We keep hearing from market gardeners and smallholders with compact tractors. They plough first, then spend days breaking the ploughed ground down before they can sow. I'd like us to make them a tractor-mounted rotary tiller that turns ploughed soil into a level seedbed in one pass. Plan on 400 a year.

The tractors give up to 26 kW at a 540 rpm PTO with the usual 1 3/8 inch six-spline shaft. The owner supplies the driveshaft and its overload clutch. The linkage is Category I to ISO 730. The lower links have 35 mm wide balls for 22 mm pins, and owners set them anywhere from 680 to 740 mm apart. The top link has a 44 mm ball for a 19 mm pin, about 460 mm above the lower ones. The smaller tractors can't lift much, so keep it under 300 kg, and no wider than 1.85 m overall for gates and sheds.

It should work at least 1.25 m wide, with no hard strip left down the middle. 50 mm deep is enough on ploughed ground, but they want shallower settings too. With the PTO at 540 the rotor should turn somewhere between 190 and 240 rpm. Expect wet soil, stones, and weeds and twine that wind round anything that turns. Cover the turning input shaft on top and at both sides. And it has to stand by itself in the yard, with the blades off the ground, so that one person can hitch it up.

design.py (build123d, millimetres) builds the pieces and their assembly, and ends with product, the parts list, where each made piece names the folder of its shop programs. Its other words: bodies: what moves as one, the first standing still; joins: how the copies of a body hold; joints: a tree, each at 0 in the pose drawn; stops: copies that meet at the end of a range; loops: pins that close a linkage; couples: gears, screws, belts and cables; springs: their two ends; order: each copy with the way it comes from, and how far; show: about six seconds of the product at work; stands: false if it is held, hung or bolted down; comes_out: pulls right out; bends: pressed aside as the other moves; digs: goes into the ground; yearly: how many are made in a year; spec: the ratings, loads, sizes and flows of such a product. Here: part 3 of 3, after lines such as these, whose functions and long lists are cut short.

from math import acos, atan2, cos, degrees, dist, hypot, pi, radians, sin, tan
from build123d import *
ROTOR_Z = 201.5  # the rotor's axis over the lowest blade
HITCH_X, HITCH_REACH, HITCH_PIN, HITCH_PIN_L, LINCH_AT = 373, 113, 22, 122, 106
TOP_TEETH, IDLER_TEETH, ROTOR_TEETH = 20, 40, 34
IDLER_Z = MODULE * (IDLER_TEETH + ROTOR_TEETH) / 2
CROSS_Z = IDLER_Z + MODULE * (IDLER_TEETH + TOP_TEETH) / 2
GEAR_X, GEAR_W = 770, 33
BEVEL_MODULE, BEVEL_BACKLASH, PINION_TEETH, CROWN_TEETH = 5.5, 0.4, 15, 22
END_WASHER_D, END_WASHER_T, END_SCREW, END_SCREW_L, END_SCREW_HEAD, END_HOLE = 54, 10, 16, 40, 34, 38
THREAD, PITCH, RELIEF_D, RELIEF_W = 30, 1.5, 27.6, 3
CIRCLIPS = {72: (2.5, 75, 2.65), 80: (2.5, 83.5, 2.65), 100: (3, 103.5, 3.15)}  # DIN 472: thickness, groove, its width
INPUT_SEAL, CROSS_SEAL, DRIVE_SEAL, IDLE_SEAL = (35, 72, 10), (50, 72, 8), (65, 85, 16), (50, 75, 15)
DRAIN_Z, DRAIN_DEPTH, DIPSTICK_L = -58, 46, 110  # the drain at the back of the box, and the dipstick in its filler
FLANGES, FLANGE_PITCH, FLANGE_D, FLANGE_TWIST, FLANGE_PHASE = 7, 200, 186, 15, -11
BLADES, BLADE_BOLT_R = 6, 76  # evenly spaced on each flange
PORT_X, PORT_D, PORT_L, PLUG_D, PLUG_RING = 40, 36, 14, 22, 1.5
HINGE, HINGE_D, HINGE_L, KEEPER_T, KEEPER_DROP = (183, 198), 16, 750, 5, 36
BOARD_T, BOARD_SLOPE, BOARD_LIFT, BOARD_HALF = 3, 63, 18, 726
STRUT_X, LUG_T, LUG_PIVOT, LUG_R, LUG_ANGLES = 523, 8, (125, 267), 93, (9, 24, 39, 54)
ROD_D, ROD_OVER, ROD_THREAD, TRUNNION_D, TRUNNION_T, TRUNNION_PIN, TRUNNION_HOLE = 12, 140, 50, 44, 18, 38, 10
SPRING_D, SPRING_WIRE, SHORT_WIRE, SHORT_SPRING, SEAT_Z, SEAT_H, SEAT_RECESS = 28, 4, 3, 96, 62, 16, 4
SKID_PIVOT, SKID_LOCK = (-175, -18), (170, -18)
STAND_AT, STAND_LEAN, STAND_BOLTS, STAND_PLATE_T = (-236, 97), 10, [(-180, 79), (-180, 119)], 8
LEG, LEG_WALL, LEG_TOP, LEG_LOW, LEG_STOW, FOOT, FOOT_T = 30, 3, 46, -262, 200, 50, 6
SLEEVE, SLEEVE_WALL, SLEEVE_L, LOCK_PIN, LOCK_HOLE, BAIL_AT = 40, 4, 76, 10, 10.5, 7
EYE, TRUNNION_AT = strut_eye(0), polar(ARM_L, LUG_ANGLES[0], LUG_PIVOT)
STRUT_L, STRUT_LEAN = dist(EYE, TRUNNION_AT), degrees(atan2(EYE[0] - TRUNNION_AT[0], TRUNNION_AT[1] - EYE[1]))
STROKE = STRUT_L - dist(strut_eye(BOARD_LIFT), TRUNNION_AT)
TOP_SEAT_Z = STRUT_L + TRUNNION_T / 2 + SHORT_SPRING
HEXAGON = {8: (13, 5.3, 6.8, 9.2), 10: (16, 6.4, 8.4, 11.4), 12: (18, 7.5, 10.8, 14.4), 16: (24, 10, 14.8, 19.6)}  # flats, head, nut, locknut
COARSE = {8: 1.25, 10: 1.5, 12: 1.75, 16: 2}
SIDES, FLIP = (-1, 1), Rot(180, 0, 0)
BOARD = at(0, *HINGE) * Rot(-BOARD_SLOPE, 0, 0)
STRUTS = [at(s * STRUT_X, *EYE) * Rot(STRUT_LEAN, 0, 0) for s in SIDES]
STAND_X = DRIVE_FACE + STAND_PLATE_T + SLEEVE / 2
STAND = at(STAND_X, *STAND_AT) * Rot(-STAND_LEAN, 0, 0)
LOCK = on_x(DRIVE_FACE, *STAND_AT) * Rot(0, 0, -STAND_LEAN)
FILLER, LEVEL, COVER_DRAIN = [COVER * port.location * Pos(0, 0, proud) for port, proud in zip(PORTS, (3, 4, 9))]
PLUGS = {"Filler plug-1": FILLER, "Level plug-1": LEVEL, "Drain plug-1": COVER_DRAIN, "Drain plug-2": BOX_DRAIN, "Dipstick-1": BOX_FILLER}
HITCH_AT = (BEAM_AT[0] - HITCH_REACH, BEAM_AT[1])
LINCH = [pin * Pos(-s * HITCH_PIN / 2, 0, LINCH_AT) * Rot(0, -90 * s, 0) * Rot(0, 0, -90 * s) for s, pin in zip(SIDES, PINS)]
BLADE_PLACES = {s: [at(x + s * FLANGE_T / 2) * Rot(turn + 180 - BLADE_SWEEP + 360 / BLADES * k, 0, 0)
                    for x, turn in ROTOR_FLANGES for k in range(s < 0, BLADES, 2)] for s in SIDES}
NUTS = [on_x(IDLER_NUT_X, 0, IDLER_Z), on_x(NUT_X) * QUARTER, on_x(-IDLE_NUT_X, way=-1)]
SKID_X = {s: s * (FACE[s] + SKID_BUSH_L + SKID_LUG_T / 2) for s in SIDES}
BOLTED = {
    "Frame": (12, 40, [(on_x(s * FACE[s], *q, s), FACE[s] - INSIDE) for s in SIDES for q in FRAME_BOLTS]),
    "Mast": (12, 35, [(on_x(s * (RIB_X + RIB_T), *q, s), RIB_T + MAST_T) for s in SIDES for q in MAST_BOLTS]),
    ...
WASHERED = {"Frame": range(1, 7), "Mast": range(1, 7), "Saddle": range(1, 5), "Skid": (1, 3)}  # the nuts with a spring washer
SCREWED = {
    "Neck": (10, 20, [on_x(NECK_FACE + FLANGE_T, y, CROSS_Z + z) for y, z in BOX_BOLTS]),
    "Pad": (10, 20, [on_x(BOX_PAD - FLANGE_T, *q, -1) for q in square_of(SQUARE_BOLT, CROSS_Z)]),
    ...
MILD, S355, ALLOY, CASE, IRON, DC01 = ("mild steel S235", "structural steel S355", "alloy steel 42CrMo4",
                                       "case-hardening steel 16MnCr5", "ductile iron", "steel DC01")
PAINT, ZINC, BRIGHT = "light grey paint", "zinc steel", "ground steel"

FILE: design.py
MADE = [
    (MILD, PAINT, "Hood, Hood brace, Front beam, End plate, Rib, Strut lug, Knuckle, Right mast, Left mast, Doubler, Mast brace, Top bush, Ear bush, "
                  "Cross tube, Support tube, Square flange, Saddle, Shield support, Port, Rear board, Right cheek, Left cheek, Strut arm, "
                  "Strut bracket, Backing strip, Skid lug, Depth bar, Skid bush, Cover guard, Stand plate, Stand sleeve, Stand leg, Stand foot"),
    # the bent ones are of the cold-forming grade S355MC
    (S355, PAINT, "Drive plate, Idle plate, Hitch jaw, Hitch ear, Tube neck, Tube hub, Tube strap, Rotor tube, Rotor end, Blade flange, Left skid, Right skid"),
    (DC01, PAINT, "PTO shield, Side cover, Hub cap, Weed cup"),
    (IRON, PAINT, "Gearbox housing, Drive hub, Idle hub"),
    (S355, ZINC, "Hitch pin, Pin handle, Hinge rod, Keeper, Strut eye, Eye spacer, Strut rod, Spring cup, Stop sleeve, Trunnion, Trunnion pin"),
    (S355, "mild steel", "End washer"),
    (ALLOY, PAINT, "Left blade, Right blade"),
    (ALLOY, BRIGHT, "Input shaft, Cross shaft, Drive stub, Idle stub, Idler pin"),
    (CASE, BRIGHT, "Bevel pinion, Bevel gear, Top gear, Idler gear, Rotor gear"),
    ("spring steel", ZINC, "Long spring, Short spring"),
    ("rubber NBR", "black rubber", "Cover gasket"),
    ("card", "grey card", "Hub gasket, Neck gasket"),  # oil-proof gasket paper
]


def bought(name, material="mild steel", finish=ZINC, **more):
    return {"bought": name, "material": material, "finish": finish, **more}


def bearing(name, kind, rings):
    return {f"{name} bearing {ring}": bought(kind, "bearing steel 100Cr6", BRIGHT) for ring in rings}


def seal(size, kind="type A"):
    return bought("rotary shaft seal %d x %d x %d, %s, nbr" % (*size, kind), "rubber", "black rubber")


def thread(male, d, z0, z1, pitch=PITCH):
    return [{"male": male, "d": d, "pitch": pitch, "from": [0, 0, z0], "to": [0, 0, z1]}]


def locknut(d, grade=8):
    return bought(f"ISO7040 M{d} nylon-insert nut, class {grade}", threads=thread(False, d, 0, HEXAGON[d][2], COARSE[d]))


def n(name, *numbers):
    """Copies by their numbers."""
    return [f"{name}-{k}" for k in numbers or [1]]


def each(name, count):
    return n(name, *range(1, count + 1))

def ones(names):
    return [f"{name}-1" for name in names.split(", ")]


def point(x, y, z):
    return [x, y, z + ROTOR_Z]


def put(names, way, travel=150):
    return {"put": [names] if isinstance(names, str) else names, "from": list(way), "travel": travel}


def group(name, first, *rest):
    return {"group": name, "steps": [{"put": [first]}, *rest]}


def fit(name, places, travel, sign=1, only=None):
    """Steps that bring screws or nuts along their axes."""
    return [put(f"{name}-{k}", place.z_axis.direction * sign, travel) for k, place in enumerate(places, 1) if not only or k in only]


def bolt_up(name, only=None):
    _, length, places = BOLTED[name]
    grip, places = places[0][1], [place for place, _ in places]
    rings = [put(f"{name} washer-{i}", -places[k - 1].z_axis.direction, length - grip + 1) for i, k in enumerate(WASHERED.get(name, ()), 1) if not only or k in only]
    return fit(f"{name} bolt", places, length + 2, 1, only) + rings + fit(f"{name} nut", places, length - grip + 1, -1, only)

def screw_in(name, only=None):
    _, length, places = SCREWED[name]
    return fit(f"{name} screw", places, length + 2, 1, only)


def welds(a, b, pairs=((1, 1),)):
    return [[f"{a}-{i}", f"{b}-{j}", "weld"] for i, j in pairs]


def pressed(*pairs):
    return [[a, b, "press"] for a, b in pairs]


def hinge(name, on, at_point, axis=(1, 0, 0), **more):
    return {"name": name, "type": "hinge", "on": on, "moves": name, "at": at_point, "axis": list(axis), **more}


def slide(name, on, at_point, axis, travel, **more):
    return {**hinge(name, on, at_point, axis, **more), "type": "slide", "range": travel}


def plug(name):
    way = PLUGS[name].z_axis.direction
    return [put(f"Plug ring-{list(PLUGS).index(name) + 1}", way, 20), put(name, way, DIPSTICK_L + 5 if name == "Dipstick-1" else 20)]


def castle(k):
    return [put(f"Castle nut-{k}", NUTS[k - 1].z_axis.direction, 40), put(f"Split pin-{k}", NUTS[k - 1].x_axis.direction, 60)]


RIGHT, LEFT, BACK, FRONT, UP, DOWN = (1, 0, 0), (-1, 0, 0), (0, 1, 0), (0, -1, 0), (0, 0, 1), (0, 0, -1)
OUT = {1: LEFT, 2: RIGHT}
SKIDS = {1: "Left skid-1", 2: "Right skid-1"}
SKID_SWING = {1: [-210, 12.5], 2: [-58, 12.5]}  # with its bolt out a skid swings past its holes: down to the frame or the stand, up to the bush
TWO, TO_BOTH, TWO_EACH = ((1, 1), (2, 2)), ((1, 1), (1, 2)), ((1, 1), (1, 2), (2, 3), (2, 4))
CASSETTE = "cassette type with three grease-packed dirt lips"
BALL, TAPER = ("inner", "outer"), ("cone", "cup")
ROD_WAY, LEG_WAY, BOARD_WAY = [list(place.z_axis.direction) for place in (STRUTS[0], STAND, BOARD)]
BLADE_COUNT = FLANGES * BLADES
UNSCREWED = 360 * BOLTED["Skid"][1] / 2  # degrees that take a skid's bolt right out
REDUCTION = CROWN_TEETH / PINION_TEETH * ROTOR_TEETH / TOP_TEETH
PTO_TORQUE, SOIL_TORQUE = 460, 790  # N m: the rated 26 kW at 540 rpm, and 18 kW taken by the soil at the rotor


def strut_steps(k):
    return [group(f"trunnion {k}", f"Trunnion-{k}", put(f"Trunnion pin-{2 * k - 1}", LEFT, 20), put(f"Trunnion pin-{2 * k}", RIGHT, 20)),
            group(f"strut {k}", f"Strut eye-{k}", *[put(name, ROD_WAY, 400) for name in (
                f"Strut rod-{k}", f"Spring cup-{k}", f"Stop sleeve-{k}", f"Long spring-{k}", f"@trunnion {k}", f"Short spring-{k}", f"Spring cup-{k + 2}", f"Strut nut-{k}")],
                  put(f"Eye spacer-{k}", RIGHT, 50)),
            put(f"@strut {k}", BOARD_WAY, 250), *bolt_up("Eye", [k]), put(f"Strut arm-{2 * k - 1}", LEFT, 60), put(f"Strut arm-{2 * k}", RIGHT, 60)]


def hitch_steps(k):
    return [group(f"clevis {k}", f"Hitch jaw-{k}", put(n("Hitch ear", 2 * k - 1, 2 * k), FRONT), put(f"Ear bush-{2 * k - 1}", LEFT, 30), put(f"Ear bush-{2 * k}", RIGHT, 30)),
            put(f"@clevis {k}", FRONT), {"put": [f"Hitch jaw-{k + 2}"], "path": [[0, 24, 24], [0, 0, 200]]},
            *bolt_up("Hitch", [2 * k - 1, 2 * k]),
            group(f"pin {k}", f"Hitch pin-{k}", put(f"Pin handle-{k}", OUT[k], 30)), put(f"@pin {k}", OUT[k]),
            put([f"Linchpin-{k}", f"Linchpin ring-{k}"], LINCH[k - 1].z_axis.direction, 60)]


def skid_steps(k):
    return [group(f"skid {k}", SKIDS[k], put([f"Skid lug-{k}", f"Depth bar-{k}"], UP), *[put("Cover guard-1", RIGHT)] * (k == 2)),
            put(n("Skid bush", 2 * k - 1, 2 * k), OUT[k], 40), put(f"@skid {k}", OUT[k]), *bolt_up("Skid", [2 * k - 1, 2 * k])]


product = {
    "name": "Tractor-mounted rotary tiller",
    "yearly": 400,
    "pieces": {
        **{name: {"folder": name.lower().replace(" ", "_"), "material": material, "finish": finish}
           for material, finish, names in MADE for name in names.split(", ")},
        **{f"{name} bolt": {"bought": f"ISO4017 M{d}x{length} 8.8"} for name, (d, length, _) in BOLTED.items() if name != "Blade"},
        **{f"{name} washer": bought("spring lock washer M%d, DIN 127 B" % BOLTED[name][0], "spring steel") for name in WASHERED},
        **{f"{name} nut": locknut(d, 10 if name == "Blade" else 8) for name, (d, _, _) in BOLTED.items() if name != "Skid"},
        "Blade bolt": bought("hexagon tiller blade bolt M12x35 10.9, with 12 of plain shank", ALLOY, threads=thread(True, 12, -12, -BOLTED["Blade"][1], COARSE[12])),
        **{f"{name} screw": {"bought": f"ISO4017 M{d}x{length} 8.8 with locking patch"} for name, (d, length, _) in SCREWED.items()},
        "Skid nut": {"bought": "ISO7040 M16"}, "Strut nut": {"bought": "ISO7040 M12"},
        **bearing("Front", "ball bearing 6207 C3, 35 x 72 x 17", BALL),
        **bearing("Drive", "ball bearing 6309, 45 x 100 x 25", BALL),
        **bearing("Idle", "ball bearing 6307-2RS, 35 x 80 x 21", BALL),
        **bearing("Rear", "ISO 355 tapered bearing 30306", TAPER),
        **bearing("Cross", "ISO 355 tapered bearing 30208", TAPER),
        **bearing("Idler", "ISO 355 tapered bearing 30207", TAPER),
        "Input seal": seal(INPUT_SEAL), "Cross seal": seal(CROSS_SEAL),
        "Drive seal": seal(DRIVE_SEAL, CASSETTE), "Idle seal": seal(IDLE_SEAL, CASSETTE),
        "Sealing cap": bought("end cap seal 72 x 10, nbr on steel", "rubber", "black rubber"),
        **{f"Circlip {bore}": bought(f"bore circlip DIN 472 {bore} x {t}, groove {d} x {w}", "spring steel", "blackened steel")
           for bore, (t, d, w) in CIRCLIPS.items()},
        "Castle nut": bought("castle nut DIN 979 M30x1.5", threads=thread(False, THREAD, 0, 15)),
        "End screw": bought("countersunk socket screw ISO 10642 M16x40 10.9, hexagon socket 10, with locking patch", ALLOY, threads=thread(True, END_SCREW, -12, -END_SCREW_L, COARSE[END_SCREW])),
        "Input shim": bought("shim rings DIN 988 56 x 72, a pack of about 1", finish=BRIGHT),
        "Gear shim": bought("shim rings DIN 988 40 x 50, a pack of about 1", finish=BRIGHT),
        "Idler shim": bought("shim rings DIN 988 35 x 45, a pack of about 5", finish=BRIGHT),
        "Split pin": bought("opened split pin ISO1234 6.3 x 56", set=True),
        # gearbox and side cover hold gear oil, which is not drawn
        "Filler plug": bought("vented screw plug DIN908 M22x1.5, hexagon socket 10", threads=thread(True, PLUG_D, -2, -14)),
        "Level plug": bought("screw plug DIN910 M22x1.5, steel, hexagon head 19", threads=thread(True, PLUG_D, -2, -14)),
        "Drain plug": bought("screw plug DIN908 M22x1.5, steel, hexagon socket 10", threads=thread(True, PLUG_D, -2, -14)),
        "Dipstick": bought("vented dipstick plug M22x1.5, hexagon head 24, 110 long", threads=thread(True, PLUG_D, -2, -14)),
        "Plug ring": bought("flat sealing ring DIN 7603 22 x 27 x 1.5, copper, for M22", "copper", "copper"),
        "Linchpin": bought("linchpin 10 x 42 with a 42 mm spring ring"),
        "Linchpin ring": bought("linchpin 10 x 42 with a 42 mm spring ring", "spring steel", flexible=True),
        "Lock pin": bought("wire lock pin 10 x 75 with spring bail"),
        "Lock pin bail": bought("wire lock pin 10 x 75 with spring bail", "spring steel", flexible=True),
    },
    "bodies": {
        "frame": ["Hood-1"],
        "input": ones("Input shaft, Bevel pinion, Front bearing inner, Rear bearing cone"),
        "cross": ones("Cross shaft, Bevel gear, Top gear") + each("End washer", 2) + each("End screw", 2) + each("Gear shim", 2) + each("Cross bearing cone", 2),
        "idler": ["Idler gear-1", "Circlip 72-3"] + each("Idler bearing cup", 2),
        "rotor": ones("Rotor tube, Drive stub, Idle stub, Rotor gear, Drive bearing inner, Idle bearing inner") + each("Rotor end", 2) + each("Weed cup", 2)
                 + each("Rotor screw", 8) + n("Castle nut", 2, 3) + n("Split pin", 2, 3) + each("Blade flange", FLANGES)
                 + each("Left blade", BLADE_COUNT // 2) + each("Right blade", BLADE_COUNT // 2) + each("Blade bolt", 2 * BLADE_COUNT) + each("Blade nut", 2 * BLADE_COUNT),
        "board": ones("Rear board, Right cheek, Left cheek") + n("Knuckle", *range(3, 9)) + each("Strut bracket", 2) + each("Backing strip", 2)
                 + each("Bracket bolt", 4) + each("Bracket nut", 4) + each("Eye bolt", 2) + each("Eye nut", 2) + each("Eye spacer", 2),
        # a stop sleeve lies loose on its cup, captive on the rod, and is listed with it
        **{f"rod {k}": [f"{name}-{k}" for name in ("Strut rod", "Strut eye", "Spring cup", "Stop sleeve", "Strut nut", "Long spring", "Short spring")] + n("Spring cup", k + 2) for k in OUT},
        **{f"trunnion {k}": n("Trunnion", k) + n("Trunnion pin", 2 * k - 1, 2 * k) for k in OUT},
        **{f"hitch pin {k}": [f"{name}-{k}" for name in ("Hitch pin", "Pin handle")] for k in OUT},
        **{f"linchpin {k}": n("Linchpin", k) for k in OUT},
        **{f"ring {k}": n("Linchpin ring", k) for k in OUT},
        **{f"skid {k}": [SKIDS[k], f"Skid lug-{k}", f"Depth bar-{k}"] + ["Cover guard-1"] * (k == 2) for k in OUT},
        **{f"skid bolt {k}": n("Skid bolt", 2 * k) for k in OUT},
        "lock pin": ["Lock pin-1"],
        "bail": ["Lock pin bail-1"],
        "stand": ones("Stand leg, Stand foot"),
    },
    "joins": [  # MIG welds; on the ear bushes and trunnion pins, which bear in their holes, a 2 mm bead only retains
        *[w for name in ("Hood", "Front beam") for other in ("End plate", "Rib") for w in welds(name, other, TO_BOTH)],
        *welds("Hood", "Hood brace"), *welds("Hood brace", "End plate", TO_BOTH),
        *welds("Hood", "Strut lug", TO_BOTH), *welds("Strut lug", "Knuckle", TWO),
        *welds("Left mast", "Doubler"), *welds("Right mast", "Doubler", [(1, 2)]),
        *welds("Hitch jaw", "Hitch ear", TWO_EACH), *welds("Hitch ear", "Ear bush", [(k, k) for k in range(1, 5)]), *welds("Hitch pin", "Pin handle", TWO),
        *welds("Cross tube", "Tube neck"), *welds("Cross tube", "Tube hub"), *welds("Support tube", "Square flange", TO_BOTH),
        *welds("Saddle", "Tube strap", TWO), *welds("Side cover", "Port", [(1, k) for k in (1, 2, 3)]),
        *welds("Rotor tube", "Rotor end", TO_BOTH), *welds("Rotor tube", "Blade flange", [(1, k + 1) for k in range(FLANGES)]),
        *welds("Rear board", "Right cheek"), *welds("Rear board", "Left cheek"), *welds("Rear board", "Knuckle", [(1, k) for k in range(3, 9)]),
        *welds("Hinge rod", "Keeper", TWO), *welds("Strut rod", "Strut eye", TWO), *welds("Strut rod", "Spring cup", TWO), *welds("Trunnion", "Trunnion pin", TWO_EACH),
        *[w for other in ("Skid lug", "Depth bar") for name, k in (("Left skid", 1), ("Right skid", 2), ("Cover guard", 2)) for w in welds(name, other, [(1, k)])],
        *welds("Stand plate", "Stand sleeve"), *welds("Stand leg", "Stand foot"),
        ["Circlip 100-1", "Drive hub-1", "snap"], ["Circlip 80-1", "Idle hub-1", "snap"], ["Circlip 72-1", "Gearbox housing-1", "snap"],
        ["Circlip 72-2", "Gearbox housing-1", "snap"], ["Circlip 72-3", "Idler gear-1", "snap"],
        *pressed(("Front bearing inner-1", "Input shaft-1"), ("Front bearing outer-1", "Gearbox housing-1"), ("Rear bearing cone-1", "Input shaft-1"),
                 ("Rear bearing cup-1", "Gearbox housing-1"), ("Input seal-1", "Gearbox housing-1"),
                 ("Sealing cap-1", "Gearbox housing-1"), ("Cross seal-1", "Tube neck-1"), ("Cross bearing cup-1", "Tube neck-1"), ("Cross bearing cup-2", "Tube hub-1"),
                 ("Idler bearing cup-1", "Idler gear-1"), ("Idler bearing cup-2", "Idler gear-1"), ("Drive seal-1", "Drive hub-1"), ("Idle seal-1", "Idle hub-1"),
                 ("Cross bearing cone-1", "Cross shaft-1"), ("Cross bearing cone-2", "Cross shaft-1"), ("Drive bearing inner-1", "Drive stub-1"), ("Idle bearing inner-1", "Idle stub-1")),
    ],
    "joints": [
        hinge("input", "frame", point(0, 0, CROSS_Z), FRONT),
        hinge("cross", "frame", point(0, 0, CROSS_Z)),
        hinge("idler", "frame", point(GEAR_X, 0, IDLER_Z)),
        hinge("rotor", "frame", point(0, 0, 0)),
        # The four outer holes in the lugs hang the board 0, 19, 36 or 51 degrees up, and the struts then give 18, 16, 15 or 14 more.
        # The hole nearer the pivot hangs it 8 degrees down, and the struts then give 19.
        # The arms are listed as fixed in the lowest outer hole, and the board's bounce below its rest onto the short springs is left out
        hinge("board", "frame", point(0, *HINGE), range=[0, BOARD_LIFT], holds_by="load"),
        *[hinge(f"rod {k}", "board", point(s * STRUT_X, *EYE)) for k, s in enumerate(SIDES, 1)],
        *[slide(f"trunnion {k}", f"rod {k}", point(s * STRUT_X, *TRUNNION_AT), ROD_WAY, [-STROKE, 0]) for k, s in enumerate(SIDES, 1)],
        # A hitch pin also turns freely, and the clevises slide along the beam when their bolts are slack; neither is listed
        *[slide(f"hitch pin {k}", "frame", point(s * HITCH_X, *HITCH_AT), OUT[k], [0, HITCH_PIN_L], comes_out=True, after={f"ring {k}": 120, f"linchpin {k}": 44})
          for k, s in enumerate(SIDES, 1)],
        *[slide(f"linchpin {k}", "frame", list(place.position), place.z_axis.direction, [0, 44], comes_out=True, after={f"ring {k}": 120},
                holds_by="hand") for k, place in enumerate(LINCH, 1)],  # it sits in the hitch pin, and its shut ring keeps it there
        *[hinge(f"ring {k}", f"linchpin {k}", list((place * Pos(0, 0, 5)).position), place.x_axis.direction, range=[0, 120],
                holds_by=[f"Linchpin ring-{k}", f"Linchpin-{k}"]) for k, place in enumerate(LINCH, 1)],
        # A skid's rear bolt is unscrewed from its nut; nut, washer and bush then come loose, but are listed with the frame
        *[{"name": f"skid bolt {k}", "type": "screw", "on": "frame", "moves": f"skid bolt {k}", "at": point(SKID_X[s], *SKID_LOCK), "axis": list(OUT[k]),
           "pitch": 2, "range": [0, UNSCREWED], "comes_out": True} for k, s in enumerate(SIDES, 1)],
        *[hinge(f"skid {k}", "frame", point(SKID_X[s], *SKID_PIVOT), range=SKID_SWING[k], after={f"skid bolt {k}": UNSCREWED},
                holds_by=[f"Skid bolt-{2 * k}", f"Depth bar-{k}"]) for k, s in enumerate(SIDES, 1)],
        slide("lock pin", "frame", point(STAND_X, *STAND_AT), LEFT, [0, 76], comes_out=True, after={"bail": 90}),
        hinge("bail", "lock pin", list((LOCK * Pos(0, 0, -BAIL_AT)).position), -LOCK.y_axis.direction, range=[0, 90], holds_by=["Lock pin bail-1", "Lock pin-1"]),
        slide("stand", "frame", point(STAND_X, *STAND_AT), LEG_WAY, [-LEG_TOP - SLEEVE_L / 2, -LEG_LOW - SLEEVE_L / 2], comes_out=True,
              after={"bail": 90, "lock pin": 76}, holds_by=["Lock pin-1", "Stand leg-1"]),
    ],
    "stops": [{"joint": "board", "at": BOARD_LIFT, "between": ["Stop sleeve-1", "Trunnion-1"]},
              {"joint": "stand", "at": -LEG_LOW - SLEEVE_L / 2, "between": ["Stand foot-1", "Stand sleeve-1"]}],
    "bends": [["Lock pin bail-1", "Lock pin-1"]],  # its loop is sprung over the pin's tip
    "loops": [{"between": [f"trunnion {k}", "frame"], "at": point(s * STRUT_X, *TRUNNION_AT), "axis": list(RIGHT)} for k, s in enumerate(SIDES, 1)],
    "couples": [
        {"follows": "cross", "drive": "input", "ratio": PINION_TEETH / CROWN_TEETH, "between": ["Bevel gear-1", "Bevel pinion-1"]},
        {"follows": "idler", "drive": "cross", "ratio": -TOP_TEETH / IDLER_TEETH, "between": ["Idler gear-1", "Top gear-1"]},
        {"follows": "rotor", "drive": "idler", "ratio": -IDLER_TEETH / ROTOR_TEETH, "between": ["Rotor gear-1", "Idler gear-1"]},
    ],
    "springs": [{"copy": f"{name} spring-{k}", "from": [f"rod {k}", list((place * Pos(0, 0, seat)).position)],
                 "to": [f"trunnion {k}", list((place * Pos(0, 0, STRUT_L + s * TRUNNION_T / 2)).position)]}
                for k, place in enumerate(STRUTS, 1) for name, seat, s in (("Long", SEAT_Z, -1), ("Short", TOP_SEAT_Z, 1))],
    "order": [
        {"put": ["Hood-1"]}, put("Hood brace-1", DOWN), put("Rib-1", LEFT, 550), put("Rib-2", RIGHT, 550), put("Front beam-1", DOWN), put("End plate-1", LEFT), put("End plate-2", RIGHT),
        put(each("Strut lug", 2), BACK), put(each("Knuckle", 2), RIGHT, 80), *hitch_steps(1), *hitch_steps(2),
        *[step for k in OUT for step in (group(f"saddle {k}", f"Saddle-{k}", put(f"Tube strap-{k}", OUT[k], 40)), put(f"@saddle {k}", UP))], *bolt_up("Saddle"),
        group("cross tube", "Cross tube-1", put("Tube neck-1", LEFT), put("Tube hub-1", RIGHT), put("Cross seal-1", LEFT), put("Cross shaft-1", RIGHT, 800), put("Gear shim-2", RIGHT),
              put(["Cross bearing cone-1", "Cross bearing cup-1"], LEFT), put(["Cross bearing cone-2", "Cross bearing cup-2"], RIGHT),
              put("Gear shim-1", LEFT), put("Bevel gear-1", LEFT), put("End washer-1", LEFT), put("End screw-1", LEFT)),
        group("support tube", "Support tube-1", put("Square flange-1", LEFT), put("Square flange-2", RIGHT)),
        group("gearbox", "Gearbox housing-1", {"put": ["Bevel pinion-1"], "path": [[0, -50, 0], [150, 0, 0]]}, put("Input shaft-1", FRONT, 200),
              put(["Front bearing inner-1", "Front bearing outer-1"], FRONT), put(["Rear bearing cone-1", "Rear bearing cup-1"], BACK),
              put("Input shim-1", FRONT), put("Input shim-2", BACK), put("Circlip 72-1", FRONT), put("Circlip 72-2", BACK), put("Input seal-1", FRONT), put("Sealing cap-1", BACK),
              put("Neck gasket-1", RIGHT), put("@cross tube", RIGHT), *screw_in("Neck"), put("@support tube", LEFT), *screw_in("Pad"), *plug("Drain plug-2"), *plug("Dipstick-1"),
              put("Shield support-1", FRONT), *screw_in("Support")),
        put("@gearbox", UP, 250), put(n("Tube strap", 3, 4), UP), put("Hub gasket-2", RIGHT),
        group("drive side", "Drive hub-1", put(["Drive bearing inner-1", "Drive bearing outer-1"], RIGHT), put("Circlip 100-1", RIGHT), put("Drive seal-1", LEFT),
              put("Drive stub-1", LEFT), put("Hub gasket-1", RIGHT), put("Drive plate-1", RIGHT), *screw_in("Drive hub"), put("Weed cup-2", LEFT)),
        put("@drive side", RIGHT), *bolt_up("Frame", [4, 5, 6]), *screw_in("Tube hub"),
        put("Idler pin-1", RIGHT), *screw_in("Idler"),
        group("rotor", "Rotor tube-1", *[put(f"Blade flange-{k + 1}", RIGHT, 1400) for k in range(FLANGES)], put("Rotor end-1", LEFT), put("Rotor end-2", RIGHT),
              *[put(f"{name} blade-{k}", place.y_axis.direction, 200) for name, s in (("Left", 1), ("Right", -1)) for k, place in enumerate(BLADE_PLACES[s], 1)],
              *bolt_up("Blade")),
        {"put": ["@rotor"], "path": [[-20, 0, 0], [0, 0, -500]]}, {"put": ["Rotor screw-5"], "path": [[-32, 0, 0], [0, 400, -400]]}, *screw_in("Rotor", [6, 7, 8]),
        group("idle side", "Idle hub-1", put(["Idle bearing inner-1", "Idle bearing outer-1"], LEFT), put("Circlip 80-1", LEFT), put("Idle seal-1", RIGHT),
              put("Idle stub-1", RIGHT), *castle(3), put("Idle plate-1", LEFT), put("Hub cap-1", LEFT), *screw_in("Idle hub"), put("Weed cup-1", RIGHT)),
        put("@idle side", LEFT), *bolt_up("Frame", [1, 2, 3]), *bolt_up("Flange"), *screw_in("Rotor", [1, 2, 3, 4]), *bolt_up("Strap"),
        put("Top gear-1", RIGHT), put("Rotor gear-1", RIGHT),
        group("idler", "Idler gear-1", put("Circlip 72-3", RIGHT), put(["Idler bearing cone-1", "Idler bearing cup-1"], LEFT), put("Idler shim-1", RIGHT),
              put(["Idler bearing cone-2", "Idler bearing cup-2"], RIGHT)),
        put("@idler", RIGHT), put("End washer-2", RIGHT), put("End screw-2", RIGHT), *castle(1), *castle(2),
        group("cover", "Side cover-1", *[put(f"Port-{k}", place.z_axis.direction, 30) for k, place in enumerate((FILLER, LEVEL, COVER_DRAIN), 1)]),
        put("Cover gasket-1", RIGHT), put("@cover", RIGHT), *screw_in("Cover"),
        *plug("Drain plug-1"), *plug("Level plug-1"), *plug("Filler plug-1"),
        put("PTO shield-1", UP), *screw_in("Shield"), *bolt_up("Shield top"),
        group("left mast", "Left mast-1", put("Doubler-1", LEFT)), group("right mast", "Right mast-1", put("Doubler-2", RIGHT)),
        group("mast", "Mast brace-1", put("@left mast", LEFT), put("Top bush-1", RIGHT), put("@right mast", RIGHT), *bolt_up("Brace"), *bolt_up("Top")),
        put("@mast", UP, 300), *bolt_up("Mast"),
        group("board", "Rear board-1", put("Left cheek-1", LEFT), put("Right cheek-1", RIGHT), put(n("Knuckle", *range(3, 9)), FRONT),
              put(each("Strut bracket", 2), BOARD_WAY), put(each("Backing strip", 2), FRONT), *bolt_up("Bracket")),
        put("@board", BACK),
        *[step for k in OUT for step in (group(f"hinge rod {k}", f"Hinge rod-{k}", put(f"Keeper-{k}", OUT[k], 20)), put(f"@hinge rod {k}", OUT[k], 800))],
        *screw_in("Keeper"), *strut_steps(1), *strut_steps(2), *bolt_up("Arm"), *skid_steps(1), *skid_steps(2),
        group("stand sleeve", "Stand plate-1", put("Stand sleeve-1", RIGHT)), put("@stand sleeve", RIGHT), *bolt_up("Stand"),
        group("stand", "Stand leg-1", put("Stand foot-1", [-v for v in LEG_WAY])), put("@stand", [-v for v in LEG_WAY], 300),
        put(["Lock pin-1", "Lock pin bail-1"], LEFT, 80),
    ],
    "show": [{"move": {"input": 900}, "seconds": 2, "steady": True},
             {"move": {"input": 1800, "board": BOARD_LIFT - 2}, "seconds": 2, "steady": True},
             {"move": {"input": 2700, "board": 0}, "seconds": 2, "steady": True}],

    "spec": {
        "size": [1655, 836, 883], "grams": 264000,
        "work": [{"drive": "input", "by": "motor", "out": "rotor", "travel": 360 / REDUCTION, "newtons": SOIL_TORQUE * 1000, "rated": PTO_TORQUE * 1000}],
        "loads": [{"joint": "input", "newton_metres": PTO_TORQUE}],
    },
    "stands": False,  # at work it hangs on the tractor's three links; parked, it stands on skids and stand at their lowest holes
    "digs": each("Left blade", BLADE_COUNT // 2) + each("Right blade", BLADE_COUNT // 2),
}
